**Background**

A supplier of automation components sells to machine builders and has its products made under contract. It needs a short, double-acting air cylinder that pushes and pulls guided slides, stops and clamps. It must arrive ready to install, with a front mounting flange, end-of-stroke switches and speed controllers. It is a middle-priced catalogue product, so cost matters, but not above tightness and repeatable stroke.

**Goals**

- Stroke 120 mm, +1.4/0 mm. Other strokes will be ordered at the same bore.
- Theoretical thrust of 628 N at 0.5 MPa and 880 N at 0.7 MPa; at least 700 N on the return at 0.7 MPa.
- Speed adjustable by hand from 50 to 1,000 mm/s, in each direction, with a setting that locks.
- Stop an 11.3 kg load at 300 mm/s, or 0.79 kg at 1,000 mm/s, without outside dampers. The machine guides the load.
- Report both ends of the stroke, each adjustable by at least 1.5 mm either way.
- Air connections that turn by hand at least 90 degrees either side of straight back.

**Constraints**

- 6,000 a year.
- Unlubricated air, normally up to 0.7 MPa; the shell must withstand 1.0 MPa.
- Clean indoor machines, up to 60 °C. Switches sealed to IP67.
- Retracted length at most 230 mm, with the rod tip no more than 10 mm ahead of the mounting face.
- Leads and air tubes apart, nothing further than 65 mm above the cylinder's axis, or 40 mm to the sides and below. Mass at most 1.1 kg.
- Mates with: M6 screws on a 46 mm square at the front; M6 screws on a 26 mm square at the rear; an M8 male thread on the load; 6 mm air tube.
- Two-wire switches for 10 to 28 V DC (24 V nominal) and 2.5 to 40 mA, with 3 m leads.

**Design reasoning**

**Thrust sets the bore, impact sets the stops**

628 N at 0.5 MPa needs 628 / 0.5 = 1,256 mm² of piston, which is a 40 mm bore. The next common bore down, 32 mm, gives only 804 × 0.5 = 402 N.

The return needs 700 / 0.7 = 1,000 mm². A 14 mm rod leaves 1,103 mm², or 772 N. A 20 mm rod would leave 942 mm² and fail. A 12 mm rod would carry the thrust, but spanner flats 10 mm across would leave 1 mm of wall round the M8 thread. On the 14 mm rod, flats 12 mm across leave 2 mm.

Rod, piston and magnet weigh about 0.25 kg. The heavy load arrives with ½ × 11.55 × 0.3² = 0.52 J, the light one with ½ × 1.04 × 1² = 0.52 J. The stops are sized for 0.52 J, so top speed and top load don't go together.

**A cup and one screwed joint**

Tie rods outside a 47 mm tube would stand at least 26.5 mm from the axis, a 37 mm square, which can't double as the 26 mm pattern and blocks a switch band. A plain tube with two screwed covers works, but adds a thread, a gasket and a leak path.

I make tube and rear cover one cup and close it with a rod cover on M42 × 1. The wall is 3.5 mm, and 2.3 mm at the thread relief. At 1.0 MPa the hoop stress there is 1.0 × 21.2 / 2.3 = 9 MPa, small for 6061-T6. Aluminium also lets the piston's magnet be sensed from outside.

At 6,000 a year the cup is impact extruded, heat treated, turned, milled, honed and hard anodised. Boring it from bar would turn about 65% of the metal into chips. Other strokes change only the lengths of tube and rod. The rod cover is turned from bar, with bushing seat, seal groove and thread in one chucking, so that they share an axis.

**A flange that hides its own screws**

A flange in one piece with the rod cover would need bar over 82 mm across for a 47 mm body. A separate 61 mm square of 8 mm nickel-plated steel is blanked and milled instead. Four M6 × 10 screws hold it to the cover, with their heads 0.2 mm below the mounting face.

When the rod pushes, the cylinder pulls away from the machine. Each side of the flange carries 440 N over 10 mm, between the 26 and 46 mm squares. The section through two screw recesses is about 40 × 8 mm, so the stress is 4,400 / 427 = 10 MPa.

The retracted rod tip stands 7 mm ahead of this face, which leaves its 3.5 mm long flats clear of the flange.

**Rod, piston and bearings**

The rod is C45, ground and hard chromed. Fully out, it stands 140 mm from the front of its bushing. As a column fixed there and free at its tip, it buckles at π² × 206,000 × 1,848 / (4 × 140²) = 48 kN, against 880 N.

It runs in an oil-filled bronze bushing 10 mm long. An acetal wear ring guides the piston. At full stroke their centres are only 32 mm apart, so a side force at the tip is multiplied about 5.5 times at the bushing. This is the price of the short body. The machine guides the load, but the buyer must still say how much side force its guides leave at the tip, and the bushing must be worked out for that.

The turned aluminium piston is 16.5 mm long and carries seal, magnet and wear ring. The rod's 9 mm spigot is pressed in with sealant and riveted. Thrust passes through the shoulder, pull through the rivet head: 772 N on 64 mm² of spigot is 12 MPa. The jerk of the load at the outward stop can be higher, and is to be tested.

**Stopping without air cushions**

Air cushions would add a spear, a seal and an adjusting needle at each end. For 0.52 J, I use two moulded urethane rings instead. Each snaps into an undercut, and notches in its face let air spread across a resting piston.

The front ring stands 1.5 mm proud of the metal. I estimate that it gives 1.1 mm at rated impact and full pressure. The distance between the rings leaves 120.5 mm of travel, so that machining scatter doesn't make the stroke short.

**Metering the exhaust at each port**

Throttling the supply would let a load run ahead of the air. Each controller therefore throttles the exhaust, while supply air folds back the lip of a check seal.

The brass needle tapers 0.3 mm per mm in a 3.5 mm seat. Two turns open π/4 × (3.5² − 3.2²) = 1.6 mm². There are ten turns, and a lock nut holds the setting. I estimate 50 mm/s at 0.4 turns and 1,000 mm/s at nine.

Stem, needle, seat ring and button guide are turned brass. The elbow is moulded in glass-filled PBT and swivels on two O-rings. A stamped spring ring grips the 6 mm tube, and a moulded button releases it. The zinc knob is die cast and the steel lock nut cold formed.

The stem's taper thread seals with sealant in a parallel Rp 1/8 port, which needs no taper tap but relies on the sealant.

**Switches on a round tube**

A slot for a 4 mm high switch won't fit in a 3.5 mm wall, and a thicker wall would add weight all along. Two stamped stainless bands clamp round the tube instead, 120 mm apart. Each draws tight on a moulded nylon bracket over a die-cast zinc holder. The switch slides 2 mm either way and is locked by a set screw.

On top of the tube, the front bracket would begin 30.2 mm behind the flange, while a backward-facing elbow reaches 32.3 mm. The switches therefore sit 32 degrees above the horizontal, still in reach of a key held at that slant.

A potted board senses the magnet. With the bumpers unloaded, the magnet's middle stops within 0.3 mm of each band's centre. The 3 m leads leave through moulded urethane boots. They and the air tubes stay on the fixed body, so none of them flexes with the stroke.

**What is bought**

Screws, O-rings, lip seals, piston seal, bonded magnet, snap rings, terminals, ties, label and rod cap are bought. Four of the seal types are made to the grooves and aren't catalogue sizes, which ties service to one supplier's tooling.

**Building and servicing it**

1. Fit bushing, rod seal, front bumper and gasket in the rod cover, and screw it to the flange.
2. Rivet the piston to the rod, fit its rings, and pass the rod through the cover from inside.
3. Snap in the rear bumper, grease the bore for life, and screw on the cup over a sleeve that keeps the piston seal off the thread. The threads are timed so that the ports end in line.
4. Slide on the bands from the rear and fit the switches.
5. Screw in the finished controllers with sealant, then test for leaks and stroke.

Switches and controllers come off without opening the cylinder.

**Check against the brief**

- Thrust: met, 628 and 880 N. Return: met, 772 N. Both are before friction.
- Stroke: to be tested. It is 120.5 mm between unloaded bumpers, which leaves 0.9 mm of the allowance for machining scatter and for what both give under steady pressure. That give is still to be worked out; the front ring's 1.1 mm includes the impact.
- Speed range: to be tested. Locking: met.
- Stopping both loads: to be tested; the rating is 0.52 J.
- Switch adjustment: the switch slides 2 mm either way. Its hold is to be tested at the outer setting, where the set screw stands at the bracket's edge.
- Swivel: met, 110 degrees either side at the front and all round at the rear (at least 90 asked).
- Pressure of 1.0 MPa: shell stress is low; tightness is to be tested.
- Unlubricated air: greased for life; wear is to be tested.
- Length: met, 199 mm over the cylinder, and 209 mm with the rear elbow turned straight back (limit 230 mm). Rod tip: met, 7 mm (limit 10 mm).
- Envelope: met. The knob reaches 55.5 mm above the axis when fully open (limit 65 mm), and the switch mounts stay within 35 mm of it (limit 40 mm).
- Mass: met, about 810 g for cylinder and flange plus 130 g for the rest, 940 g (limit 1.1 kg).
- Mating threads, hole patterns and tube size: met, with 6.6 mm holes on the 46 mm square, M6 threads on the 26 mm square, an M8 thread 13 mm deep in the rod, and sockets for 6 mm tube.
- End-of-stroke signals, switch ratings, 60 °C and IP67: to be tested. At 60 °C I estimate 6.6 mT at the sensor, against a highest switch-on point of 6.3 mT. That is a thin margin, and the sensor chip must still be found to this threshold.
- Other strokes: met, by the lengths of tube and rod. Leads: met, about 3 m each.
- Volume: the processes suit 6,000 a year. Cost: not costed.

There is no separate rod wiper, which suits clean machines only. Without air the rod is free to slide, and it can always turn. A hanging load, or a clamp that must hold without air, therefore needs a lock on the machine, and the buyer must still be asked whether such uses are planned.

design.py (build123d, millimetres) builds the pieces and their assembly, and ends with product, the parts list, where each made piece names the folder of its shop programs. Its other words: bodies: what moves as one, the first standing still; joins: how the copies of a body hold; joints: a tree, each at 0 in the pose drawn; flexible: thin and springy; stops: copies that meet at the end of a range; cables: drawn only; order: each copy with the way it comes from, and how far; show: about six seconds of the product at work; stands: false if it is held, hung or bolted down; mounted: what a wall, door or bench holds; bends: pressed aside as the other moves; in_place: wound, tied or threaded where it sits; yearly: how many are made in a year; spec: the ratings, loads, sizes and flows of such a product; drives: what moves each axis; tools: tool points with their payload; tolerances: datums, sizes and fits that matter, by piece. Part 1 of 2:

FILE: design.py
"""Short round air cylinder: 40 mm bore, 120 mm stroke, front flange, two switches and two speed controllers."""

import math

from build123d import *


# ---- Cylinder. In its pieces z runs from the rod end to the rear, and the ports face +y.
BORE, STROKE, TUBE_D = 40, 120, 47
TRAVEL = STROKE + 0.5  # from bumper to bumper: the stroke is sold as +1.4/0, so none may come out short
BODY_L, COVER_L = 62 + STROKE, 18
TUBE_L = BODY_L - COVER_L
ROD_OUT = 19  # how far the rod stands out from its retracted place
FLATS_AF, REAR_FLATS_L = 44, 14
EDGE, SMALL_EDGE = 0.5, 0.2
BOSS_D, BOSS_H, BOSS_PLAY = 25, 2, 0.06  # centring boss at each end
BOLT_D, BOLT_CORE, BOLT_SQUARE = 6, 5, 26  # four M6 in each end face
BOLT_DEPTH, BOLT_DRILLED = 10, 11.6
PORT_D, PORT_PITCH, PORT_CORE = 9.73, 25.4 / 28, 8.6
PORT_THREAD_L, PORT_MOUTH_D = 9.9, 11  # chamfered all round on the curved tube; 7.4 of full thread lie between chamfer and tap's lead
FRONT_PORT_Z, REAR_PORT_Z = 12, TUBE_L - 8
FRONT_PORT_DEPTH, REAR_PORT_DEPTH, REAR_DUCT_D = 13, 11.5, 5
JOINT_D, JOINT_PITCH, JOINT_L, JOINT_LEAD = 42, 1, 8.5, 0.7  # M42 x 1 between the covers, timed so that the ports end in line
GASKET_ID, GASKET_CORD, GASKET_ROOT_D, GASKET_GROOVE_W = 39, 1.5, 40, 2.15
MOUTH_D, MOUTH_L, MOUTH_LEAD_D, MOUTH_LEAD = 42.4, 2.5, 43.2, 0.7  # seat of the gasket
JOINT_RELIEF_W, BORE_LEAD_L = 1.6, 1.4
NOSE_D, NOSE_L = 14.5, 1.5  # lip in front of the rod seal
ROD_GROOVE_D, ROD_GROOVE_W, BUSH_LAND = 20, 4, 1
BUSH_D, BUSH_L, BUSH_PRESS, BUSH_LEAD, BUSH_RIM = 17, 10, 0.05, 0.3, 0.12
BUSH_BORE = 14.04  # as made; pressing in closes it to 14
BUSH_Z = NOSE_L - BOSS_H + ROD_GROOVE_W + BUSH_LAND
FRONT_RECESS_D, REAR_RECESS_D, REAR_RECESS_L = 26, 14, 10  # the ports open into these
BUMPER_A_D, BUMPER_A_L, BUMPER_A_PROUD = 33, 4, 1.5  # it gives 1.1 at its rated 0.52 J and full pressure
BUMPER_A_UNDERCUT_D, BUMPER_A_BEAD_L = 34.4, 1.3
BUMPER_A_Z = COVER_L + JOINT_L + BUMPER_A_PROUD - BUMPER_A_L
BUMPER_B_ID, BUMPER_B_L, BUMPER_B_UNDERCUT_D, BUMPER_B_BEAD_L = 30, 2.2, 41.2, 1.3
BUMPER_PLAY, NOTCHES, NOTCH_W, NOTCH_DEPTH = 0.1, 4, 4, 0.7  # the notches let air under a piston at rest

# ---- Piston and rod
PISTON_D, PISTON_L = 39.5, 16.5
SEAL_Z, SEAL_GROOVE_W, SEAL_ROOT_D = 2, 2.5, 33
MAGNET_Z, MAGNET_W, MAGNET_ROOT_D, MAGNET_D = 5.7, 5, 28, 39
WEAR_Z, WEAR_W, WEAR_ROOT_D, WEAR_D, WEAR_GAP = 11.8, 3.5, 37, 39.8, 1.5
RING_PLAY = 0.1  # along the axis, each side of magnet and wear ring
PISTON_HOME = BUMPER_A_Z + BUMPER_A_L + TRAVEL  # its front face when retracted
BORE_L = PISTON_HOME + PISTON_L + BUMPER_B_L - COVER_L
ROD_D, ROD_PLAY = 14, 0.07  # as ground; the chrome takes up 0.03 of the play
ROD_TIP = 15  # how far the retracted tip stands before the cover
ROD_SOCKET_D, ROD_SOCKET_L = 14.1, 7.5
SPIGOT_D, SPIGOT_PRESS, SPIGOT_LEAD = 9, 0.03, 0.3  # pressed in with anaerobic sealant, which keeps the two chambers apart
RIVET_D, RIVET_L, DIMPLE_D = 12.4, 3, 4  # the head is spun into its countersink, and takes the pull
ROD_SHOULDER = ROD_TIP + PISTON_HOME + ROD_SOCKET_L
ROD_L = ROD_TIP + PISTON_HOME + PISTON_L
ROD_AF, ROD_FLATS_L = 12, 3.5
TIP_D, TIP_PITCH, TIP_CORE, TIP_DEPTH, TIP_DRILLED = 8, 1.25, 6.8, 13, 16  # M8 x 1.25 for the load
ROD_SEAL_L, ROD_SEAL_LIP = 3.6, 0.25
SEAL_W, SEAL_FOOT_H, SEAL_CROWN_W, SEAL_H = 2.3, 1.1, 1.5, 4
CAP_ID, CAP_L, CAP_WALL, CAP_END, CAP_R = 13.6, 13.5, 0.7, 1.5, 1.5  # stretched on the rod
LABEL_L, LABEL_ANGLE, LABEL_T, LABEL_Z = 36, 54, 0.1, 75.5

# ---- Flange
FLANGE_W, FLANGE_T, FLANGE_R, FLANGE_EDGE_R = 61, 8, 5, 1
FLANGE_HOLE_D, FLANGE_MOUTH_D, FLANGE_SQUARE = 6.6, 7.6, 46  # clearance holes for M6 (ISO 273), chamfered
HEAD_SEAT_D, HEAD_SEAT_DEPTH, BOLT_L = 10.5, 6.2, 10  # for ISO 4762 M6, tightened to 4.9 N m with thread locker
AXIS_H = FLANGE_W / 2

# ---- Switch mounts. In their pieces y points away from the tube, and z along it.
MOUNT_ANGLE = 32  # above the horizontal, on the far side
FRONT_BAND_Z = 36.5  # over the magnet at the end of the stroke
BAND_W, BAND_T, BAND_BEND_R = 8, 0.3, 3.2
TAB_X, TAB_TOP, SCREW_Y = 4, 34, 30.5
BAND_SCREW_D, BAND_SCREW_L, PLATE_T, PLATE_FOOT_L = 3, 14, 1.6, 3
BAND_HOLE_D, PLATE_COLLAR_H = 3.4, 1.2  # plate and collar give 2.8 of thread, more than an M3 nut has
BEND_X = TAB_X + BAND_T + BAND_BEND_R  # centre of the bend at the foot of a tab
BEND_Y = math.sqrt((TUBE_D / 2 + BAND_T + BAND_BEND_R) ** 2 - BEND_X**2)
FOOT_ANGLE = math.degrees(math.atan2(BEND_X, BEND_Y))
HOLDER_W, CHEEK_L, HOLDER_H, HOLDER_SLOT_W = 7.2, 5, 2.8, 5.2  # its cheeks stand in notches of the bracket, behind the band's tabs
HOLDER_FLOOR, FLOOR_W, FLOOR_L = 0.7, 5, 14.4  # the floor lies under the set screw wherever the switch is set
BRACKET_W, BRACKET_L, BRACKET_H, BRACKET_SHOULDER, BRACKET_R = 7.5, 12.6, TAB_TOP - TUBE_D / 2, 6.3, 1.2
BRACKET_HOLE_D, BRACKET_PLAY = 3.2, 0.1
SWITCH_SLIDE, KEY_SLOT_W, KEY_ROOM = 2, 2.2, 0.7  # the switch is set within 2 each way, and the key reaches its screw all along
BRACKET_POCKET, BRACKET_ROOF = 4.2, 1.2  # cored out round the band screw
DRAFT, FINE_DRAFT = 1, 0.5

# ---- Switch. In its pieces x runs from the nose to the lead, and z points away from the tube.
SWITCH_L, SWITCH_H, SWITCH_EDGE = 22, 4, 0.3
SWITCH_W, SWITCH_WALL, SWITCH_END_WALL = 5, 0.6, 0.8  # room for board and boot between moulded walls
SWITCH_NOSE_L = 3.8  # the solid nose takes the set screw and bears on the bracket
SWITCH_LIFT = HOLDER_FLOOR + 0.2  # the set screw, at 0.03 N m, jacks it up against the bracket
SET_SCREW_D, SET_SCREW_L, SET_SCREW_X = 2, 4, 2  # its top stays under the bracket's roof
TROUGH_W, TROUGH_DEPTH = SWITCH_W - 2 * SWITCH_WALL, SWITCH_H - SWITCH_WALL
BOARD_L, BOARD_W, BOARD_T, BOARD_X = 12.6, 3.3, 0.8, 4.1  # 0.2 clear of each wall
SENSOR_X = BRACKET_L / 2  # under the band
PARTS_H, PAD_X, PAD_Y, JACKET_X = 1.2, 11.45, 0.5, 16.8
LEAD_D, LEAD_Z, CORE_D = 2.6, SWITCH_WALL + TROUGH_DEPTH / 2, 0.9
BOOT_D, BOOT_TIP_D, BOOT_TAIL_L = 3.8, 3.4, 2.8  # the bend relief behind the case
BOOT_COLLAR_L, BOOT_NECK_D, BOOT_PLAY = 2.4, 3.2, 0.1  # the collar bears on the end wall, and dams the resin
BOOT_X = SWITCH_L - SWITCH_END_WALL - BOOT_COLLAR_L
LEAD_STRAIGHT = BOOT_TAIL_L + 0.2  # from the switch to the lead's first bend
MARKER_D, MARKER_L, CORE_MARKER_D, CORE_MARKER_L = 4.2, 13, 3, 12
PIN_D, PIN_L, FERRULE_D, FERRULE_L, FERRULE_GAP = 1.2, 8, 2.6, 4.5, 1
TIE_W, TIE_T, TIE_HEAD = 2.5, 1, (4.6, 3.6, 4.2)

# ---- Leads: a small loop near each switch, then side by side into a hank that is tied at its waist
LOOP_R, LOOP_TILT, LEAD_PITCH = 8.5, 32, 2.7
FRONT_LEAD_TURN, REAR_LEAD_TURN = 10, -26
FRONT_TIE_RUN, REAR_TIE_RUN = 20, 18
PAIR_AT, PAIR_HEADING = (99, 49, 35), 128
WAIST, FAR_END = (70, 97), (71, 130)
WAIST_HALF_W, FAR_R = (1.5, 4.3, 7.1), (9.5, 13, 16.5)  # inner, middle and outer turn
HANK = [  # each turn: layer, place in the layer, and x, y and radius of its near end
    (3, 0, 72, 56, 12), (2, 0, 73, 48, 9), (2, 1, 69, 50, 15), (2, 2, 68, 54, 22), (1, 2, 65, 50, 21),
    (1, 1, 63, 48, 15), (1, 0, 60, 47, 9), (0, 0, 67, 44, 9), (0, 1, 67, 46, 14), (0, 2, 68, 49, 20)]
HANK_FLOOR, HANK_FAN = TIE_T + 1.5 * LEAD_PITCH, 1.2
TAIL_ENDS = [(83, 83), (81, 79)]
CORE_ENDS = [(93, 87, 13), (93, 83.4, 2), (91.5, 79.7, -2), (92.5, 76, -11)]  # x, y, heading

# ---- Speed controller, meter-out. In its pieces z = 0 is the top of the tube, and the socket faces +x.
FRONT_ELBOW_ANGLE, REAR_ELBOW_ANGLE, ELBOW_SWING = -14, -97, 110
FRONT_HEX_ANGLE, REAR_HEX_ANGLE, NUT_ANGLE = 22, 12, 24
STEM_AF, HEX_Z, STEM_TOP = 12, 15.2, 18.6
GAUGE_L, PIPE_THREAD_L, PIPE_RUN_OUT, PIPE_TAPER = 4, 6.5, 0.3, 1 / 16  # R 1/8 (ISO 7-1) with sealant; 2.5 of full thread lie past the gauge plane
PORT_FIRST_TURN, WRENCHED = 0.6, 1.4  # it wedges in the port's first turn, and stands a turn and a half past hand tight, with a turn in hand
STEM_FOOT = -PORT_FIRST_TURN - GAUGE_L - WRENCHED
JOURNAL_Z = STEM_FOOT + PIPE_THREAD_L + PIPE_RUN_OUT
STEM_D, STEM_ROOT_D = 10, 8.4
SWIVEL_STEP = 0.8  # the upper seal is larger, so that the lower one passes the duct untouched
CLIP_Z, CLIP_GROOVE_W, CLIP_ROOT_D, CLIP_WIRE, CLIP_GAP = 2.3, 0.9, 9.2, 0.8, 2  # DIN 7993 A10; it clears the tube for two more turns of the stem
LOWER_RING_ID, UPPER_RING_ID, SWIVEL_CORD = 8, 9, 1.2
LOWER_GROOVE_Z, UPPER_GROOVE_Z, SWIVEL_GROOVE_W = 3.8, 12.4, 1.6
GALLERY_D, GALLERY_Z, GALLERY_W = 8.6, 5.9, 5.8
CROSS_HOLES, CROSS_HOLE_D, CROSS_HOLE_Z = 4, 2.2, 7.1
CHAMBER_D, CHAMBER_TOP, GUIDE_BORE_D, GUIDE_MOUTH_D = 6.5, 8.3, 5, 5.6
NEEDLE_D, NEEDLE_PITCH, NEEDLE_TRAVEL, NEEDLE_OPEN = 4, 0.5, 5, 1  # M4 x 0.5, ten turns, set two turns open
COLLAR_D, COLLAR_Z, COLLAR_L = 4.8, 7.8, 2.3  # with the needle shut
NEEDLE_RING_ID, NEEDLE_CORD, NEEDLE_GROOVE_W = 3.5, 1, 1.3
GUIDE_BORE_TOP = COLLAR_Z + COLLAR_L + NEEDLE_TRAVEL
NEEDLE_RELIEF_D, NEEDLE_RELIEF_W, NEEDLE_SHANK_D = 3.3, 0.9, 4
NEEDLE_TIP_D, NEEDLE_TAPER = 2.3, 0.3  # two turns open 1.6 mm2 of the seat
DRIVE_SLOT_W, DRIVE_SLOT_DEPTH = 0.5, 0.8  # for a 0.4 x 2.5 blade (ISO 2380), under the knob
NUT_AF, NUT_H = 9, 2.8
KNOB_D, KNOB_Z, KNOB_H, KNOB_FLUTES, FLUTE_D = 7.5, 22.5, 4.5, 18, 0.7  # KNOB_Z with the needle shut
KNOB_PIN_D, KNOB_PIN_L, KNOB_PRESS = 2.8, 3, 0.01  # knurled
SEAT_D, SEAT_Z, SEAT_PRESS, SEAT_FOOT_L, SEAT_RIM_D, SEAT_RIM_T = 3.5, 5.7, 0.03, 4, 7.8, 0.6
SEAT_HOLLOW_D, SEAT_HOLLOW_L = 5.2, 3.6  # the thin foot gives, which keeps the stem's wall from yielding
SEAT_NECK_D, SEAT_NECK_L, SEAT_COLLAR_D, SEAT_COLLAR_L, SEAT_HOLE_D = 4.5, 3, 5.4, 0.8, 2
CHECK_GROOVE_W, CHECK_L, CHECK_HEEL_D, CHECK_LIP = 2.6, 2.3, 5.9, 0.2
CHECK_Z = SEAT_Z - SEAT_COLLAR_L - CHECK_GROOVE_W
BANJO_D, BANJO_Z, BANJO_H = 14.2, CLIP_Z + CLIP_GROOVE_W, 11.8
BANJO_BORE, BANJO_LEAD = 10.2, 0.8
SOCKET_D, SOCKET_Z, SOCKET_X, SOCKET_END, NECK_D = 11.6, 9.1, 7.6, 17.2, 9.4
DUCT_D, HOSE_BORE, HOSE_STOP_X = 4.8, 6.2, 7.2  # push-in socket for 6 mm tube (ISO 14743)
HOSE_D, HOSE_SEAL_X, HOSE_SEAL_SEAT_D, HOSE_SEAL_L, HOSE_SEAL_LIP = 6, 9.2, 8.8, 2.1, 0.2
CARTRIDGE_X, CARTRIDGE_D, CARTRIDGE_PLAY = 11.4, 9.8, 0.2
LOCATOR_L, LOCATOR_LAND, LOCATOR_MOUTH_D = 1.8, 0.6, 8.8
GRIP_D, GRIP_HOLE_D, GRIP_T, GRIP_ROOM = CARTRIDGE_D - CARTRIDGE_PLAY, 8.8, 0.15, 0.4  # its rim has room to twist
GRIP_TEETH, TOOTH_W, TOOTH_ANGLE, TOOTH_ROOT_R, TOOTH_BEND_R, TOOTH_L = 8, 1.6, 45, 4.1, 0.6, 1
GUIDE_X = CARTRIDGE_X + LOCATOR_L + GRIP_ROOM
GUIDE_RIM_D, GUIDE_RIM_T = 11, 0.6
GUIDE_PLAY, GUIDE_ID, GUIDE_RECESS_D, GUIDE_RECESS_L = 0.1, 8, 8.8, 2.2
GUIDE_NECK_D, GUIDE_NECK_L = 9.1, 0.9  # the socket's mouth is staked hot into this neck, and holds the cartridge by its shoulder
BUTTON_D, BUTTON_T, BUTTON_END = 10.4, 1.3, 20.3
SLEEVE_D, SLEEVE_NOSE_D, BARB_D, BARB_L, SLIT_W, SLIT_L = 7.8, 7, 8.6, 2, 0.8, 4.9  # a slit is too narrow to miss a tooth

ON_BASE = (Align.CENTER, Align.CENTER, Align.MIN)


def tan(degrees):
    return math.tan(math.radians(degrees))


def point_length(d):
    """Length of a twist drill's point."""
    return d / 2 / tan(59)


def half_section(*corners):
    """Sketch to revolve about z, from corners given as (diameter, z)."""
    with BuildSketch(Plane.XZ) as sketch:
        Polygon(*[(d / 2, z) for d, z in corners], align=None)
    return sketch.sketch


def groove(inner_d, outer_d, z, width):
    """Half section of a plain ring or groove."""
    return half_section((inner_d, z), (outer_d, z), (outer_d, z + width), (inner_d, z + width))


def tapped_hole(d, depth, core, drilled, mouth, flat=False):
    """The room of a countersunk blind thread, from z = 0 down."""
    bottom = -drilled if flat else -drilled - point_length(core)
    with BuildPart() as hole:
        revolve(half_section((0, 0), (mouth, 0), (d, (d - mouth) / 2), (d, -depth), (core, -depth), (core, -drilled), (0, bottom)), Axis.Z)
    return hole.part


def bolt_hole():
    return tapped_hole(BOLT_D, BOLT_DEPTH, BOLT_CORE, BOLT_DRILLED, BOLT_D + EDGE)


def port(depth):
    return tapped_hole(PORT_D, PORT_THREAD_L, PORT_CORE, depth, PORT_MOUTH_D, flat=True)


def port_plane(z):
    return Plane(origin=(0, TUBE_D / 2, z), x_dir=(1, 0, 0), z_dir=(0, 1, 0))


def square(side):
    """Corners of a square pattern of holes."""
    return [(x * side / 2, y * side / 2) for x, y in ((1, 1), (-1, 1), (-1, -1), (1, -1))]


def wrench_flats(across, d, z):
    """Sketch of what two flats take off a round piece."""
    with BuildSketch(Plane.XY.offset(z)) as sketch:
        with GridLocations(across + d, 0, 2, 1):
            Rectangle(d, d)
    return sketch.sketch


def hexagon(across, z):
    with BuildSketch(Plane.XY.offset(z)) as sketch:
        RegularPolygon(across / 2, 6, major_radius=False)
    return sketch.sketch


def corner_chamfer(across, z, way):
    """Half section of the 30 degree chamfer on the corners of a hexagon; way is 1 at its top and -1 at its bottom."""
    start = across - 2 * SMALL_EDGE
    return half_section((start, z), (start + across / 2, z), (start + across / 2, z - way * across / 4 * tan(30)))


# ---- Pressure shell


def make_rod_cover():
    boss_d, end = BOSS_D - BOSS_PLAY, COVER_L + JOINT_L
    with BuildPart() as cover:
        revolve(half_section(
            (0, -BOSS_H), (boss_d - 2 * EDGE, -BOSS_H), (boss_d, EDGE - BOSS_H), (boss_d, 0),
            (TUBE_D - 2 * EDGE, 0), (TUBE_D, EDGE), (TUBE_D, COVER_L - SMALL_EDGE), (TUBE_D - 2 * SMALL_EDGE, COVER_L),
            (JOINT_D, COVER_L), (JOINT_D, end - JOINT_LEAD), (JOINT_D - 2 * JOINT_LEAD, end), (0, end)), Axis.Z)
        revolve(groove(GASKET_ROOT_D, JOINT_D, COVER_L, GASKET_GROOVE_W), Axis.Z, mode=Mode.SUBTRACT)
        # Stepped bore: nose, bushing seat, air recess, bumper seat
        revolve(half_section(
            (0, -BOSS_H), (NOSE_D, -BOSS_H), (NOSE_D, BUSH_Z), (BUSH_D, BUSH_Z),
            (BUSH_D, BUSH_Z + BUSH_L - EDGE), (BUSH_D + 2 * EDGE, BUSH_Z + BUSH_L), (FRONT_RECESS_D, BUSH_Z + BUSH_L),
            (FRONT_RECESS_D, BUMPER_A_Z), (BUMPER_A_D, BUMPER_A_Z), (BUMPER_A_D, end - EDGE), (BUMPER_A_D + 2 * EDGE, end),
            (0, end)), Axis.Z, mode=Mode.SUBTRACT)
        revolve(groove(NOSE_D, ROD_GROOVE_D, NOSE_L - BOSS_H, ROD_GROOVE_W), Axis.Z, mode=Mode.SUBTRACT)
        revolve(groove(BUMPER_A_D, BUMPER_A_UNDERCUT_D, BUMPER_A_Z, BUMPER_A_BEAD_L), Axis.Z, mode=Mode.SUBTRACT)
        extrude(wrench_flats(FLATS_AF, TUBE_D, 0), COVER_L, mode=Mode.SUBTRACT)
        with Locations(port_plane(FRONT_PORT_Z)):
            add(port(FRONT_PORT_DEPTH), mode=Mode.SUBTRACT)
        with Locations(-Plane.XY), Locations(*square(BOLT_SQUARE)):
            add(bolt_hole(), mode=Mode.SUBTRACT)
    return cover.part


def make_tube_cover():
    """Tube and rear cover in one piece; z = 0 is its mouth."""
    boss_d, recess_end = BOSS_D - BOSS_PLAY, BORE_L + REAR_RECESS_L
    relief_end = JOINT_L + JOINT_RELIEF_W
    with BuildPart() as tube:
        revolve(half_section(
            (0, 0), (TUBE_D - 2 * SMALL_EDGE, 0), (TUBE_D, SMALL_EDGE), (TUBE_D, TUBE_L - EDGE), (TUBE_D - 2 * EDGE, TUBE_L),
            (boss_d, TUBE_L), (boss_d, TUBE_L + BOSS_H - EDGE), (boss_d - 2 * EDGE, TUBE_L + BOSS_H), (0, TUBE_L + BOSS_H)), Axis.Z)
        # Gasket seat, thread, lead-in for the piston seal, bore and air recess
        revolve(half_section(
            (0, 0), (MOUTH_LEAD_D, 0), (MOUTH_D, MOUTH_LEAD), (MOUTH_D, MOUTH_L), (JOINT_D, MOUTH_L),
            (JOINT_D, relief_end), (JOINT_D - JOINT_PITCH, relief_end), (BORE, relief_end + BORE_LEAD_L), (BORE, BORE_L),
            (REAR_RECESS_D, BORE_L), (REAR_RECESS_D, recess_end), (0, recess_end + point_length(REAR_RECESS_D))), Axis.Z, mode=Mode.SUBTRACT)
        revolve(groove(JOINT_D, MOUTH_D, JOINT_L, JOINT_RELIEF_W), Axis.Z, mode=Mode.SUBTRACT)
        revolve(groove(BORE, BUMPER_B_UNDERCUT_D, BORE_L - BUMPER_B_BEAD_L, BUMPER_B_BEAD_L), Axis.Z, mode=Mode.SUBTRACT)
        extrude(wrench_flats(FLATS_AF, TUBE_D, TUBE_L), -REAR_FLATS_L, mode=Mode.SUBTRACT)
        with Locations(port_plane(REAR_PORT_Z)):
            add(port(REAR_PORT_DEPTH), mode=Mode.SUBTRACT)
            Hole(REAR_DUCT_D / 2, TUBE_D / 2)
        with Locations(Plane.XY.offset(TUBE_L)), Locations(*square(BOLT_SQUARE)):
            add(bolt_hole(), mode=Mode.SUBTRACT)
    return tube.part


def make_flange():
    """z = 0 is the face that bears on the machine."""
    with BuildPart() as flange:
        with BuildSketch():
            RectangleRounded(FLANGE_W, FLANGE_W, FLANGE_R)
        extrude(amount=FLANGE_T)
        fillet(flange.edges().group_by(Axis.Z)[-1], FLANGE_EDGE_R)
        with Locations(Plane.XY.offset(FLANGE_T)):
            CounterSinkHole(BOSS_D / 2, BOSS_D / 2 + EDGE, counter_sink_angle=90)
            with Locations(*square(FLANGE_SQUARE)):
                CounterSinkHole(FLANGE_HOLE_D / 2, FLANGE_MOUTH_D / 2, counter_sink_angle=90)
        with Locations(-Plane.XY), Locations(*square(BOLT_SQUARE)):
            CounterBoreHole(FLANGE_HOLE_D / 2, HEAD_SEAT_D / 2, HEAD_SEAT_DEPTH)
    return flange.part


def make_bushing():
    d = BUSH_D + BUSH_PRESS
    with BuildPart() as bushing:
        # Each chamfer ends in a narrow land, which spares the punch a feather edge
        revolve(half_section(
            (BUSH_BORE, BUSH_L / 2), (BUSH_BORE, BUSH_LEAD), (BUSH_BORE + 2 * BUSH_RIM, BUSH_LEAD), (BUSH_BORE + 2 * (BUSH_RIM + BUSH_LEAD), 0),
            (d - 2 * (BUSH_RIM + BUSH_LEAD), 0), (d - 2 * BUSH_RIM, BUSH_LEAD), (d, BUSH_LEAD), (d, BUSH_L / 2)), Axis.Z)
        mirror(about=Plane.XY.offset(BUSH_L / 2))
    return bushing.part


def air_notches(d, z):
    with BuildSketch(Plane.XY.offset(z)) as sketch:
        with PolarLocations(d / 2, NOTCHES):
            Rectangle(d / 2, NOTCH_W)
    return sketch.sketch


def make_bumper(inner_d, seat_d, length, undercut_d, bead_l):
    """Urethane ring with a bead that snaps into an undercut; z = 0 is its back."""
    with BuildPart() as bumper:
        revolve(groove(inner_d, seat_d - BUMPER_PLAY, 0, length), Axis.Z)
        revolve(groove(inner_d, undercut_d - BUMPER_PLAY, 0, bead_l - BUMPER_PLAY), Axis.Z)
        extrude(air_notches(seat_d, length), -NOTCH_DEPTH, mode=Mode.SUBTRACT)
    return bumper.part


def make_bumper_a():
    return make_bumper(FRONT_RECESS_D, BUMPER_A_D, BUMPER_A_L, BUMPER_A_UNDERCUT_D, BUMPER_A_BEAD_L)


def make_bumper_b():
    return make_bumper(BUMPER_B_ID, BORE, BUMPER_B_L, BUMPER_B_UNDERCUT_D, BUMPER_B_BEAD_L)


def make_lip_seal(heel_id, heel_d, lip_id, lip_d, length):
    """Ring with a V groove between two lips, as moulded; its heel stands on z = 0."""
    middle, land = (lip_id + lip_d) / 2, (lip_d - lip_id) / 4
    with BuildPart() as seal:
        revolve(half_section(
            (heel_id, 0), (heel_d, 0), (heel_d, 0.55 * length), (lip_d, length), (lip_d - land, length),
            (middle, 0.55 * length), (lip_id + land, length), (lip_id, length), (heel_id, 0.55 * length)), Axis.Z)
    return seal.part


def make_rod_seal():
    return make_lip_seal(ROD_D, ROD_GROOVE_D, ROD_D - 2 * ROD_SEAL_LIP, ROD_GROOVE_D + 2 * ROD_SEAL_LIP, ROD_SEAL_L)


def make_o_ring(inner_d, cord):
    with BuildPart() as ring:
        Torus((inner_d + cord) / 2, cord / 2)
    return ring.part


def make_label():
    with BuildPart() as label:
        with BuildSketch(Plane.XY.rotated((0, 0, 90 - LABEL_ANGLE / 2))):
            with BuildLine():
                CenterArc((0, 0), (TUBE_D + LABEL_T) / 2, 0, LABEL_ANGLE)
            trace(line_width=LABEL_T)
        extrude(amount=LABEL_L, dir=(0, 0, 1))
    return label.part


# ---- Piston and rod


def make_piston():
    """z = 0 is the face on the rod side."""
    with BuildPart() as piston:
        Cylinder(PISTON_D / 2, PISTON_L, align=ON_BASE)
        chamfer(piston.edges().filter_by(GeomType.CIRCLE), EDGE)
        revolve(groove(SEAL_ROOT_D, BORE, SEAL_Z, SEAL_GROOVE_W), Axis.Z, mode=Mode.SUBTRACT)
        revolve(groove(MAGNET_ROOT_D, BORE, MAGNET_Z, MAGNET_W), Axis.Z, mode=Mode.SUBTRACT)
        revolve(groove(WEAR_ROOT_D, BORE, WEAR_Z, WEAR_W), Axis.Z, mode=Mode.SUBTRACT)
        # Socket for the rod, hole for its spigot, countersink for the rivet head
        revolve(half_section(
            (0, 0), (ROD_SOCKET_D + 2 * EDGE, 0), (ROD_SOCKET_D, EDGE), (ROD_SOCKET_D, ROD_SOCKET_L),
            (SPIGOT_D + 2 * EDGE, ROD_SOCKET_L), (SPIGOT_D, ROD_SOCKET_L + EDGE), (SPIGOT_D, PISTON_L - RIVET_L),
            (RIVET_D, PISTON_L), (0, PISTON_L)), Axis.Z, mode=Mode.SUBTRACT)
    return piston.part


def make_piston_rod(straight_spigot=None):
    """z = 0 is the tip. With straight_spigot, it is the rod before riveting, with a spigot of that length."""
    d, spigot_d = ROD_D - ROD_PLAY, SPIGOT_D + SPIGOT_PRESS
    with BuildPart() as rod:
        Cylinder(d / 2, ROD_SHOULDER, align=ON_BASE)
        chamfer(rod.edges().filter_by(GeomType.CIRCLE), EDGE)
        if straight_spigot:
            revolve(groove(0, spigot_d, ROD_SHOULDER, straight_spigot), Axis.Z)
            chamfer(rod.edges().sort_by(Axis.Z)[-1], SPIGOT_LEAD)
        else:
            revolve(half_section(
                (0, ROD_SHOULDER), (spigot_d, ROD_SHOULDER), (spigot_d, ROD_L - RIVET_L),
                (RIVET_D, ROD_L), (DIMPLE_D, ROD_L), (0, ROD_L - point_length(DIMPLE_D))), Axis.Z)
        extrude(wrench_flats(ROD_AF, ROD_D, 0), ROD_FLATS_L, mode=Mode.SUBTRACT)
        with Locations(-Plane.XY):
            add(tapped_hole(TIP_D, TIP_DEPTH, TIP_CORE, TIP_DRILLED, TIP_D + EDGE), mode=Mode.SUBTRACT)
    return rod.part


def make_piston_seal():
    """Narrow, tall ring with a round crown, as moulded."""
    with BuildPart() as seal:
        with BuildSketch(Plane.XZ):
            with Locations((SEAL_ROOT_D / 2 + SEAL_H / 2, 0)):
                SlotOverall(SEAL_H, SEAL_CROWN_W)
            with Locations((SEAL_ROOT_D / 2 + SEAL_FOOT_H / 2, 0)):
                Rectangle(SEAL_FOOT_H, SEAL_W)
        revolve(axis=Axis.Z)
    return seal.part


def make_split_ring(inner_d, outer_d, width, gap):
    with BuildPart() as ring:
        with BuildSketch():
            Circle(outer_d / 2)
            Circle(inner_d / 2, mode=Mode.SUBTRACT)
            with Locations((0, outer_d / 2)):
                Rectangle(gap, outer_d, mode=Mode.SUBTRACT)
        extrude(amount=width)
    return ring.part


def make_wear_ring():
    return make_split_ring(WEAR_ROOT_D, WEAR_D, WEAR_W - 2 * RING_PLAY, WEAR_GAP)


def make_magnet():
    return make_split_ring(MAGNET_ROOT_D, MAGNET_D, MAGNET_W - 2 * RING_PLAY, EDGE)


def make_rod_cap():
    """z = 0 lies on the rod's tip."""
    with BuildPart() as cap:
        with Locations((0, 0, -CAP_END)):
            Cylinder(CAP_ID / 2 + CAP_WALL, CAP_L, align=ON_BASE)
        fillet(cap.edges().sort_by(Axis.Z)[0], CAP_R)
        Cylinder(CAP_ID / 2, CAP_L, align=ON_BASE, mode=Mode.SUBTRACT)
    return cap.part


# ---- Switch mounts


def make_band():
    """Strip round the tube, with two tabs that the screw draws together."""
    inner, outer = TUBE_D / 2, TUBE_D / 2 + BAND_T
    foot = Vector(BEND_X, BEND_Y).normalized()
    with BuildPart() as band:
        with BuildSketch():
            with BuildLine():
                ThreePointArc((0, -inner), (inner, 0), foot * inner)
                RadiusArc(foot * inner, (TAB_X, BEND_Y), BAND_BEND_R + BAND_T)
                Polyline((TAB_X, BEND_Y), (TAB_X, TAB_TOP), (TAB_X + BAND_T, TAB_TOP), (TAB_X + BAND_T, BEND_Y))
                RadiusArc(foot * outer, (TAB_X + BAND_T, BEND_Y), BAND_BEND_R)
                ThreePointArc((0, -outer), (outer, 0), foot * outer)
                mirror(about=Plane.YZ)
            make_face()
        extrude(amount=BAND_W / 2, both=True)
        with BuildSketch(Plane.YZ):
            with Locations((SCREW_Y, 0)):
                Circle(BAND_HOLE_D / 2)
        extrude(amount=BEND_X, both=True, mode=Mode.SUBTRACT)
    return band.part


def plate_section():
    """Side view of the plate that stiffens a tab; the origin lies on the screw's axis, on the tab."""
    centre, top = Vector(BAND_BEND_R, BEND_Y - SCREW_Y), TAB_TOP - SCREW_Y
    down, along = Vector(0, -1).rotate(Axis.Z, -FOOT_ANGLE), Vector(PLATE_FOOT_L, 0).rotate(Axis.Z, -FOOT_ANGLE)
    under, over = centre + down * BAND_BEND_R, centre + down * (BAND_BEND_R - PLATE_T)
    with BuildSketch() as sketch:
        with BuildLine():
            Polyline((0, centre.Y), (0, top), (PLATE_T, top), (PLATE_T, centre.Y))
            RadiusArc(over, (PLATE_T, centre.Y), BAND_BEND_R - PLATE_T)
            Polyline(over, over + along, under + along, under)
            RadiusArc(under, (0, centre.Y), BAND_BEND_R)
        make_face()
    return sketch.sketch


def make_band_plate():
    with BuildPart() as plate:
        extrude(plate_section(), BAND_W / 2, both=True)
        with Locations(Plane.YZ):
            Hole(BAND_HOLE_D / 2, 2 * PLATE_T)
    return plate.part


def make_band_nut():
    """The plate on the lower tab, with a drawn and tapped M3 collar"""
    with BuildPart() as plate:
        extrude(plate_section(), BAND_W / 2, both=True)
        with Locations(Plane.YZ):
            Cylinder((BAND_SCREW_D + PLATE_T) / 2, PLATE_T + PLATE_COLLAR_H, align=ON_BASE)
            Hole(BAND_SCREW_D / 2, 2 * PLATE_T + PLATE_COLLAR_H)
    return plate.part


def make_switch_holder():
    """Channel that sits on the tube and takes the tip of the set screw; y = 0 is the top of the tube."""
    lean = tan(2 * DRAFT) * (HOLDER_H - HOLDER_FLOOR)
    with BuildPart() as holder:
        with BuildSketch():
            with Locations((0, -HOLDER_FLOOR)):
                Trapezoid(HOLDER_W, HOLDER_H + HOLDER_FLOOR, 90 - DRAFT, align=(Align.CENTER, Align.MIN))
            with Locations((0, -TUBE_D / 2)):
                Circle(TUBE_D / 2, mode=Mode.SUBTRACT)
            Polygon((-HOLDER_SLOT_W / 2, HOLDER_FLOOR), (HOLDER_SLOT_W / 2, HOLDER_FLOOR), (HOLDER_SLOT_W / 2 + lean, HOLDER_H),
                    (-HOLDER_SLOT_W / 2 - lean, HOLDER_H), align=None, mode=Mode.SUBTRACT)
        extrude(amount=CHEEK_L / 2, both=True)
        with BuildSketch():
            with Locations((0, -HOLDER_FLOOR)):
                Trapezoid(FLOOR_W, 2 * HOLDER_FLOOR, 90 - DRAFT, align=(Align.CENTER, Align.MIN))
            with Locations((0, -TUBE_D / 2)):
                Circle(TUBE_D / 2, mode=Mode.SUBTRACT)
        extrude(amount=FLOOR_L / 2, both=True)
    return holder.part


def bracket_room():
    """The hollow of the bracket: notches for the holder's cheeks, tunnel for the switch, and the pocket above it."""
    base = Plane(origin=(0, 0, 0), x_dir=(1, 0, 0), z_dir=(0, 1, 0))
    with BuildPart() as room:
        with BuildSketch(base):
            Rectangle(2 * BRACKET_W, CHEEK_L + 2 * BRACKET_PLAY)
        extrude(amount=HOLDER_H, taper=DRAFT)
        with BuildSketch(base):
            Rectangle(SWITCH_W + 4 * BRACKET_PLAY, 2 * BRACKET_L)
        extrude(amount=SWITCH_LIFT + SWITCH_H, taper=DRAFT)
        with BuildSketch(base):
            Rectangle(BRACKET_POCKET, BRACKET_POCKET)
        extrude(amount=BRACKET_H - BRACKET_ROOF, taper=DRAFT)
    return room.part


def make_switch_bracket():
    """Sits over the holder between the band's tabs, and the band screw passes through it; y = 0 is the top of the tube."""
    base = Plane(origin=(0, 0, 0), x_dir=(1, 0, 0), z_dir=(0, 1, 0))
    with BuildPart() as bracket:
        with BuildSketch(base):
            Rectangle(BRACKET_W, BRACKET_L)
        extrude(amount=BRACKET_SHOULDER, taper=DRAFT)
        fillet(bracket.edges().filter_by(Axis.X).group_by(Axis.Y)[-1], BRACKET_R)
        with BuildSketch(base):
            Rectangle(BRACKET_W, BAND_W)
        extrude(amount=BRACKET_H, taper=DRAFT)
        fillet(bracket.edges().filter_by(Axis.X).group_by(Axis.Y)[-1], EDGE)
        add(bracket_room(), mode=Mode.SUBTRACT)
        with BuildSketch(base.offset(HOLDER_H)):
            with Locations((0, BRACKET_L / 2)):
                SlotOverall(2 * (SET_SCREW_X + SWITCH_SLIDE + KEY_ROOM), KEY_SLOT_W, rotation=90)
        extrude(amount=BRACKET_H, taper=-DRAFT, mode=Mode.SUBTRACT)
        with Locations(Plane.YZ), Locations((SCREW_Y - TUBE_D / 2, 0)):
            Hole(BRACKET_HOLE_D / 2)
    return bracket.part


# ---- Switch


def trough():
    """The room in the switch case, from the nose to the end wall."""
    with BuildPart() as room:
        with BuildSketch(Plane.XY.offset(SWITCH_H)):
            with Locations((SWITCH_NOSE_L, 0)):
                Rectangle(SWITCH_L - SWITCH_NOSE_L - SWITCH_END_WALL, TROUGH_W, align=(Align.MIN, Align.CENTER))
        extrude(amount=TROUGH_DEPTH, dir=(0, 0, -1), taper=FINE_DRAFT)
    return room.part


def boot_notch(x):
    """Sketch of the notch in the end wall, which the boot's neck fills."""
    with BuildSketch(Plane.YZ.offset(x)) as sketch:
        with Locations((0, LEAD_Z)):
            Circle(BOOT_NECK_D / 2)
            Rectangle(BOOT_NECK_D, SWITCH_H - LEAD_Z, align=(Align.CENTER, Align.MIN))
    return sketch.sketch


def lead_section(x):
    with BuildSketch(Plane.YZ.offset(x)) as sketch:
        with Locations((0, LEAD_Z)):
            Circle(LEAD_D / 2)
    return sketch.sketch


def make_switch_case(hole_d=SET_SCREW_D):
    with BuildPart() as case:
        with BuildSketch(Plane.XY.offset(SWITCH_H)):
            RectangleRounded(SWITCH_L, SWITCH_W, EDGE, align=(Align.MIN, Align.CENTER))
        extrude(amount=SWITCH_H, dir=(0, 0, -1), taper=FINE_DRAFT)
        chamfer(case.edges().group_by(Axis.Z)[-1], SWITCH_EDGE)
        add(trough(), mode=Mode.SUBTRACT)
        extrude(boot_notch(SWITCH_L), -2 * SWITCH_END_WALL, mode=Mode.SUBTRACT)
        with Locations((SET_SCREW_X, 0)):
            Hole(hole_d / 2)
    return case.part


def make_switch_board():
    with BuildPart() as board:
        Box(BOARD_L, BOARD_W, BOARD_T, align=(Align.MIN, Align.CENTER, Align.MIN))
    return board.part


def make_lead_boot():
    """Moulded on the lead's jacket: a collar in the trough, a neck in the end wall, and a tail that eases the bend."""
    wall_x, tail_x = SWITCH_L - SWITCH_END_WALL, SWITCH_L + BOOT_PLAY
    with BuildPart() as boot:
        with BuildSketch(Plane.YZ.offset(BOOT_X)):
            with Locations((0, LEAD_Z)):
                RectangleRounded(TROUGH_W - BOOT_PLAY, TROUGH_DEPTH, SMALL_EDGE)
        extrude(amount=BOOT_COLLAR_L)
        extrude(boot_notch(wall_x), tail_x - wall_x)
        with Locations(Plane(origin=(tail_x, 0, LEAD_Z), z_dir=(1, 0, 0))):
            Cone(BOOT_D / 2, BOOT_TIP_D / 2, BOOT_TAIL_L - BOOT_PLAY, align=ON_BASE)
        extrude(lead_section(BOOT_X), SWITCH_L, mode=Mode.SUBTRACT)
    return boot.part


def make_potting():
    """Clear resin that holds the board and seals the jacket's end, and through which the lamp shines."""
    with BuildPart() as resin:
        add(trough())
        split(bisect_by=Plane.YZ.offset(BOOT_X), keep=Keep.BOTTOM)
        with Locations((BOARD_X, 0)):
            Box(JACKET_X - BOARD_X, BOARD_W, SWITCH_WALL + BOARD_T + PARTS_H, align=(Align.MIN, Align.CENTER, Align.MIN), mode=Mode.SUBTRACT)
        extrude(lead_section(JACKET_X), SWITCH_L, mode=Mode.SUBTRACT)
    return resin.part


def make_sleeve(inner_d, outer_d, length):
    with BuildPart() as sleeve:
        revolve(groove(inner_d, outer_d, 0, length), Axis.Z)
    return sleeve.part


def make_ferrule():
    with BuildPart() as ferrule:
        revolve(half_section(
            (CORE_D, 0), (FERRULE_D, 0), (FERRULE_D, FERRULE_L - 1), (PIN_D, FERRULE_L), (PIN_D, FERRULE_L + PIN_L),
            (0, FERRULE_L + PIN_L), (0, FERRULE_L), (CORE_D, FERRULE_L)), Axis.Z)
    return ferrule.part


def make_tie(width, height):
    """Cable tie, drawn tight and trimmed, round a bundle that runs along x; its head is on the +y side."""
    corner = LEAD_PITCH / 2 - 0.05
    with BuildPart() as tie:
        with BuildSketch(Plane.YZ):
            RectangleRounded(width + 2 * TIE_T, height + 2 * TIE_T, corner + TIE_T)
            RectangleRounded(width, height, corner, mode=Mode.SUBTRACT)
        extrude(amount=TIE_W / 2, both=True)
        with BuildSketch(Plane.XY.offset(height / 2 + TIE_T)):
            with Locations((0, (width + TIE_T + TIE_HEAD[1]) / 2)):
                RectangleRounded(TIE_HEAD[0], TIE_HEAD[1], EDGE)
        extrude(amount=-TIE_HEAD[2])
    return tie.part


# ---- Speed controller


def pipe_d(z):
    """Diameter of the stem's taper thread at this height."""
    return PORT_D + (z - STEM_FOOT - GAUGE_L) * PIPE_TAPER


def make_stem():
    """Hollow banjo bolt: port thread, journal with seal grooves and air gallery, hexagon, and the needle's thread."""
    with BuildPart() as stem:
        extrude(hexagon(STEM_AF, HEX_Z), STEM_TOP - HEX_Z)
        revolve(corner_chamfer(STEM_AF, STEM_TOP, 1), Axis.Z, mode=Mode.SUBTRACT)
        revolve(half_section(
            (0, STEM_FOOT), (pipe_d(STEM_FOOT) - 2 * EDGE, STEM_FOOT), (pipe_d(STEM_FOOT + EDGE), STEM_FOOT + EDGE), (pipe_d(JOURNAL_Z), JOURNAL_Z),
            (STEM_D, JOURNAL_Z + SMALL_EDGE), (STEM_D, HEX_Z), (0, HEX_Z)), Axis.Z)
        revolve(groove(0, STEM_D + SWIVEL_STEP, GALLERY_Z + GALLERY_W, HEX_Z - GALLERY_Z - GALLERY_W), Axis.Z)
        revolve(groove(CLIP_ROOT_D, STEM_AF, CLIP_Z, CLIP_GROOVE_W), Axis.Z, mode=Mode.SUBTRACT)
        revolve(groove(GALLERY_D, STEM_AF, GALLERY_Z, GALLERY_W), Axis.Z, mode=Mode.SUBTRACT)
        revolve(groove(STEM_ROOT_D, STEM_AF, LOWER_GROOVE_Z, SWIVEL_GROOVE_W), Axis.Z, mode=Mode.SUBTRACT)
        revolve(groove(STEM_ROOT_D + SWIVEL_STEP, STEM_AF, UPPER_GROOVE_Z, SWIVEL_GROOVE_W), Axis.Z, mode=Mode.SUBTRACT)
        revolve(half_section(
            (0, STEM_FOOT), (CHAMBER_D + 2 * SMALL_EDGE, STEM_FOOT), (CHAMBER_D, STEM_FOOT + 2 * SMALL_EDGE), (CHAMBER_D, CHAMBER_TOP),
            (GUIDE_MOUTH_D, CHAMBER_TOP), (GUIDE_BORE_D, CHAMBER_TOP + 2 * SMALL_EDGE), (GUIDE_BORE_D, GUIDE_BORE_TOP),
            (NEEDLE_D, GUIDE_BORE_TOP), (NEEDLE_D, STEM_TOP), (0, STEM_TOP)), Axis.Z, mode=Mode.SUBTRACT)
        with PolarLocations(0, CROSS_HOLES // 2, angular_range=180), Locations(Plane.XZ), Locations((0, CROSS_HOLE_Z)):
            Hole(CROSS_HOLE_D / 2)
    return stem.part


def needle_z(d):
    """Height at which the taper of the shut needle has this diameter."""
    return SEAT_Z + (d - SEAT_D) / NEEDLE_TAPER


def make_needle():
    """As it stands when shut. Its collar carries an O-ring, and keeps it from being screwed out."""
    collar_top, pin_d, top = COLLAR_Z + COLLAR_L, KNOB_PIN_D + KNOB_PRESS, KNOB_Z + KNOB_PIN_L
    with BuildPart() as needle:
        revolve(half_section(
            (0, needle_z(NEEDLE_TIP_D)), (NEEDLE_TIP_D, needle_z(NEEDLE_TIP_D)), (NEEDLE_SHANK_D, needle_z(NEEDLE_SHANK_D)),
            (NEEDLE_SHANK_D, COLLAR_Z), (COLLAR_D, COLLAR_Z), (COLLAR_D, collar_top), (NEEDLE_D, collar_top),
            (NEEDLE_D, KNOB_Z - 1.5 * SMALL_EDGE), (NEEDLE_D - 3 * SMALL_EDGE, KNOB_Z), (pin_d, KNOB_Z),
            (pin_d, top - 1.5 * SMALL_EDGE), (pin_d - 3 * SMALL_EDGE, top), (0, top)), Axis.Z)
        revolve(groove(NEEDLE_RING_ID, COLLAR_D, COLLAR_Z + (COLLAR_L - NEEDLE_GROOVE_W) / 2, NEEDLE_GROOVE_W), Axis.Z, mode=Mode.SUBTRACT)
        revolve(groove(NEEDLE_RELIEF_D, COLLAR_D, collar_top, NEEDLE_RELIEF_W), Axis.Z, mode=Mode.SUBTRACT)
        with BuildSketch(Plane.XY.offset(top)):
            Rectangle(NEEDLE_D, DRIVE_SLOT_W)
        extrude(amount=-DRIVE_SLOT_DEPTH, mode=Mode.SUBTRACT)
    return needle.part


def make_knob():
    with BuildPart() as knob:
        Cone(KNOB_D / 2, KNOB_D / 2 - KNOB_H * tan(1.5 * DRAFT), KNOB_H, align=ON_BASE)
        chamfer(knob.edges().sort_by(Axis.Z)[-1], 2 * SMALL_EDGE)
        with PolarLocations(KNOB_D / 2 + FLUTE_D / 8, KNOB_FLUTES, start_angle=180 / KNOB_FLUTES):
            Cylinder(FLUTE_D / 2, 3 * KNOB_H, rotation=(0, -1.5 * DRAFT, 0), mode=Mode.SUBTRACT)
        Cylinder(KNOB_PIN_D / 2, KNOB_PIN_L + SMALL_EDGE, align=ON_BASE, mode=Mode.SUBTRACT)
    return knob.part


def make_lock_nut():
    with BuildPart() as nut:
        extrude(hexagon(NUT_AF, 0), NUT_H)
        revolve(corner_chamfer(NUT_AF, NUT_H, 1), Axis.Z, mode=Mode.SUBTRACT)
        revolve(corner_chamfer(NUT_AF, 0, -1), Axis.Z, mode=Mode.SUBTRACT)
        Hole(NEEDLE_D / 2)
    return nut.part


SEAT_NECK_Z = STEM_FOOT + SEAT_FOOT_L


def make_seat_ring():
    """Pressed into the stem from below. Its top is the needle's seat; supply air passes the check seal and the side holes."""
    foot_d, bottom = CHAMBER_D + SEAT_PRESS, STEM_FOOT - SEAT_RIM_T
    with BuildPart() as ring:
        revolve(half_section(
            (SEAT_D, bottom), (SEAT_RIM_D, bottom), (SEAT_RIM_D, STEM_FOOT), (foot_d, STEM_FOOT), (foot_d, SEAT_NECK_Z - EDGE),
            (foot_d - 2 * SMALL_EDGE, SEAT_NECK_Z), (SEAT_COLLAR_D, SEAT_NECK_Z), (SEAT_COLLAR_D, SEAT_Z - SMALL_EDGE),
            (SEAT_COLLAR_D - 2 * SMALL_EDGE, SEAT_Z), (SEAT_D, SEAT_Z)), Axis.Z)
        revolve(groove(SEAT_NECK_D, CHAMBER_D, SEAT_NECK_Z, SEAT_NECK_L), Axis.Z, mode=Mode.SUBTRACT)
        revolve(groove(SEAT_NECK_D, CHAMBER_D, CHECK_Z, CHECK_GROOVE_W), Axis.Z, mode=Mode.SUBTRACT)
        revolve(half_section(
            (0, bottom), (SEAT_HOLLOW_D, bottom), (SEAT_HOLLOW_D, bottom + SEAT_HOLLOW_L),
            (0, bottom + SEAT_HOLLOW_L + point_length(SEAT_HOLLOW_D))), Axis.Z, mode=Mode.SUBTRACT)
        with Locations(Plane.XZ), Locations((0, SEAT_NECK_Z + SEAT_NECK_L / 2)):
            Hole(SEAT_HOLE_D / 2)
    return ring.part


def make_check_seal():
    return make_lip_seal(SEAT_NECK_D, CHECK_HEEL_D, SEAT_NECK_D - CHECK_LIP, CHAMBER_D + 2 * CHECK_LIP, CHECK_L)


def make_snap_ring():
    with BuildPart() as ring:
        Torus((CLIP_ROOT_D + CLIP_WIRE) / 2, CLIP_WIRE / 2)
        with Locations((STEM_D / 2, 0)):
            Box(STEM_D / 2, CLIP_GAP, STEM_D, mode=Mode.SUBTRACT)
    return ring.part


SOCKET = Plane(origin=(0, 0, SOCKET_Z), x_dir=(0, 1, 0), z_dir=(1, 0, 0))


def socket_bore():
    """Duct, tube stop, seal seat and cartridge seat, along z."""
    with BuildPart() as bore:
        revolve(half_section(
            (0, 0), (DUCT_D, 0), (DUCT_D, HOSE_STOP_X), (HOSE_BORE, HOSE_STOP_X), (HOSE_BORE, HOSE_SEAL_X),
            (HOSE_SEAL_SEAT_D, HOSE_SEAL_X), (HOSE_SEAL_SEAT_D, CARTRIDGE_X - EDGE), (HOSE_SEAL_SEAT_D + 2 * HOSE_SEAL_LIP, CARTRIDGE_X),
            (CARTRIDGE_D, CARTRIDGE_X), (CARTRIDGE_D, SOCKET_END), (0, SOCKET_END)), Axis.Z)
    return bore.part

def banjo_bore():
    """Two seal seats, each with its lead-in."""
    upper_d, top, step_z = BANJO_BORE + SWIVEL_STEP, BANJO_Z + BANJO_H, SOCKET_Z - DUCT_D / 2 - SMALL_EDGE
    with BuildPart() as bore:
        revolve(half_section(
            (0, BANJO_Z), (BANJO_BORE, BANJO_Z), (BANJO_BORE, step_z - BANJO_LEAD), (upper_d, step_z), (upper_d, top - BANJO_LEAD),
            (upper_d + BANJO_LEAD, top), (0, top)), Axis.Z)
    return bore.part


def elbow_body():
    with BuildPart() as body:
        with Locations((0, 0, BANJO_Z)):
            Cylinder(BANJO_D / 2, BANJO_H, align=ON_BASE)
        fillet(body.edges().filter_by(GeomType.CIRCLE), EDGE)
        with BuildSketch(SOCKET.offset(SOCKET_X)):
            Circle(SOCKET_D / 2)
        extrude(amount=SOCKET_END - SOCKET_X)
        fillet(body.edges(Select.LAST).filter_by(GeomType.CIRCLE).sort_by(Axis.X)[0], 2 * EDGE)
        with BuildSketch(SOCKET):
            Circle(NECK_D / 2)
        extrude(amount=SOCKET_X + EDGE)
        fillet(body.edges().filter_by(GeomType.BSPLINE), 1.5 * SMALL_EDGE)
    return body.part


def make_elbow(staked=True):
    """As moulded, the socket's bore is plain, and a bead round its mouth holds the plastic that staking moves into the guide's neck."""
    bead_d = math.sqrt(SOCKET_D**2 + CARTRIDGE_D**2 - GUIDE_NECK_D**2)
    with BuildPart() as elbow:
        add(elbow_body())
        add(banjo_bore(), mode=Mode.SUBTRACT)
        with Locations(SOCKET):
            add(socket_bore(), mode=Mode.SUBTRACT)
        with BuildSketch(SOCKET.offset(SOCKET_END)):
            Circle((SOCKET_D if staked else bead_d) / 2)
            Circle((GUIDE_NECK_D if staked else CARTRIDGE_D) / 2, mode=Mode.SUBTRACT)
        extrude(amount=-GUIDE_NECK_L)
    return elbow.part


def make_tube_seal():
    return make_lip_seal(HOSE_D, HOSE_SEAL_SEAT_D, HOSE_D - 2 * HOSE_SEAL_LIP, HOSE_SEAL_SEAT_D + 2 * HOSE_SEAL_LIP, HOSE_SEAL_L)


def make_locating_ring():
    """Keeps the tube seal in its seat; its rim is the pivot of the gripping ring, and its floor the stop of the teeth."""
    d = CARTRIDGE_D - CARTRIDGE_PLAY
    with BuildPart() as ring:
        revolve(half_section(
            (HOSE_BORE, 0), (d, 0), (d, LOCATOR_L), (LOCATOR_MOUTH_D, LOCATOR_L), (LOCATOR_MOUTH_D - 3 * EDGE, LOCATOR_LAND),
            (HOSE_BORE, LOCATOR_LAND)), Axis.Z)
    return ring.part


def tooth_section():
    """One tooth of the gripping ring from the side, bent down toward the axis."""
    centre = Vector(TOOTH_ROOT_R, -TOOTH_BEND_R)
    up, along = Vector(0, 1).rotate(Axis.Z, TOOTH_ANGLE), Vector(-TOOTH_L, 0).rotate(Axis.Z, TOOTH_ANGLE)
    under, over = centre + up * TOOTH_BEND_R, centre + up * (TOOTH_BEND_R + GRIP_T)
    with BuildSketch(Plane.XZ) as sketch:
        with BuildLine():
            Polyline((TOOTH_ROOT_R, 0), (GRIP_HOLE_D / 2, 0), (GRIP_HOLE_D / 2, GRIP_T), (TOOTH_ROOT_R, GRIP_T))
            RadiusArc(over, (TOOTH_ROOT_R, GRIP_T), TOOTH_BEND_R + GRIP_T)
            Polyline(over, over + along, under + along, under)
            RadiusArc(under, (TOOTH_ROOT_R, 0), TOOTH_BEND_R)
        make_face()
    return sketch.sketch


def make_gripping_ring():
    """Its rim twists to let a 6 mm tube past the teeth, which bite when the tube is pulled."""
    with BuildPart() as tooth:
        extrude(tooth_section(), TOOTH_W / 2, both=True)
    with BuildPart() as ring:
        revolve(groove(GRIP_HOLE_D, GRIP_D, 0, GRIP_T), Axis.Z)
        with PolarLocations(0, GRIP_TEETH):
            add(tooth.part)
    return ring.part


GUIDE_L = SOCKET_END - GUIDE_X


def make_button_guide():
    """Slides into the socket, whose mouth is then staked into its neck; the release button snaps in behind its step."""
    d = CARTRIDGE_D - GUIDE_PLAY
    with BuildPart() as guide:
        revolve(half_section(
            (GUIDE_RECESS_D, 0), (d - 2 * SMALL_EDGE, 0), (d, EDGE), (d, GUIDE_L), (GUIDE_RIM_D, GUIDE_L), (GUIDE_RIM_D, GUIDE_L + GUIDE_RIM_T),
            (GUIDE_ID, GUIDE_L + GUIDE_RIM_T), (GUIDE_ID, GUIDE_RECESS_L), (GUIDE_RECESS_D, GUIDE_RECESS_L)), Axis.Z)
        revolve(groove(GUIDE_NECK_D, GUIDE_RIM_D, GUIDE_L - GUIDE_NECK_L, GUIDE_NECK_L), Axis.Z, mode=Mode.SUBTRACT)
    return guide.part


BUTTON_X = GUIDE_X + GUIDE_RECESS_L - BARB_L
BUTTON_L = BUTTON_END - BUTTON_X
BUTTON_TRAVEL = round(BUTTON_END - BUTTON_T - SOCKET_END - GUIDE_RIM_T, 2)


def button_body():
    with BuildPart() as body:
        revolve(half_section(
            (0, 0), (SLEEVE_NOSE_D, 0), (BARB_D, BARB_L - EDGE), (BARB_D, BARB_L), (SLEEVE_D, BARB_L), (SLEEVE_D, BUTTON_L - BUTTON_T),
            (BUTTON_D, BUTTON_L - BUTTON_T), (BUTTON_D, BUTTON_L - SMALL_EDGE), (BUTTON_D - 2 * SMALL_EDGE, BUTTON_L), (0, BUTTON_L)), Axis.Z)
    return body.part


def make_release_button():
    """Pushed in, its nose lifts the teeth off the tube."""
    with BuildPart() as button:
        add(button_body())
        with Locations((0, 0, BUTTON_L)):
            CounterSinkHole(HOSE_BORE / 2, HOSE_BORE / 2 + EDGE, counter_sink_angle=90)
        with PolarLocations(0, 2, angular_range=180):
            Box(BUTTON_D, SLIT_W, SLIT_L, align=ON_BASE, mode=Mode.SUBTRACT)
    return button.part


# ---- Standard screws


def make_cap_screw():
    """ISO 4762 M6."""
    with BuildPart() as screw:
        revolve(half_section((0, -BOLT_L), (4.8, -BOLT_L), (BOLT_D, 0.6 - BOLT_L), (BOLT_D, 0), (10, 0), (10, 5.4), (9, 6), (0, 6)), Axis.Z)
        extrude(hexagon(5, 6), -3.3, mode=Mode.SUBTRACT)
    return screw.part


def make_pan_screw():
    """ISO 7045 M3."""
    with BuildPart() as screw:
        revolve(half_section(
            (0, -BAND_SCREW_L), (2.3, -BAND_SCREW_L), (BAND_SCREW_D, 0.36 - BAND_SCREW_L), (BAND_SCREW_D, 0), (5.6, 0), (5.6, 2.4), (0, 2.4)), Axis.Z)
        fillet(screw.edges().group_by(Axis.Z)[-1], 1.3)
        with BuildSketch(Plane.XY.offset(2.4)):
            Rectangle(2.9, 0.7)
            Rectangle(0.7, 2.9)
        extrude(amount=-1.4, mode=Mode.SUBTRACT)
    return screw.part


def make_set_screw():
    """ISO 4026 M2."""
    with BuildPart() as screw:
        revolve(half_section((0, -SET_SCREW_L), (1.5, -SET_SCREW_L), (SET_SCREW_D, 0.24 - SET_SCREW_L), (SET_SCREW_D, 0), (0, 0)), Axis.Z)
        extrude(hexagon(0.9, 0), -1.2, mode=Mode.SUBTRACT)
    return screw.part


# ---- Places. The tube lies along x, with the rod toward -x and the ports up.

CYLINDER = Location(Plane(origin=(0, 0, AXIS_H), x_dir=(0, 1, 0), z_dir=(1, 0, 0)))
TURNED = Rot(180, 0, 0)
PISTON = CYLINDER * Pos(0, 0, PISTON_HOME - ROD_OUT)
ROD = CYLINDER * Pos(0, 0, -ROD_TIP - ROD_OUT)
BANDS = [CYLINDER * Pos(0, 0, FRONT_BAND_Z + k * STROKE) * Rot(0, 0, MOUNT_ANGLE - 90) for k in (0, 1)]
HOLDERS = [band * Pos(0, TUBE_D / 2, 0) * Rot(0, turn, 0) for band, turn in zip(BANDS, (0, 180))]
SWITCHES = [holder * Location(Plane(origin=(0, SWITCH_LIFT, -BRACKET_L / 2), x_dir=(0, 0, 1), z_dir=(0, 1, 0))) for holder in HOLDERS]
PORTS = [Pos(x, 0, AXIS_H + TUBE_D / 2) for x in (FRONT_PORT_Z, COVER_L + REAR_PORT_Z)]
STEMS = [at * Rot(0, 0, angle) for at, angle in zip(PORTS, (FRONT_HEX_ANGLE, REAR_HEX_ANGLE))]
NEEDLES = [at * Pos(0, 0, NEEDLE_OPEN) for at in PORTS]
ELBOWS = [at * Rot(0, 0, angle) for at, angle in zip(PORTS, (FRONT_ELBOW_ANGLE, REAR_ELBOW_ANGLE))]
SOCKETS = [elbow * Location(SOCKET) for elbow in ELBOWS]


def spot(place, *xyz):
    return (place * Pos(*xyz)).position
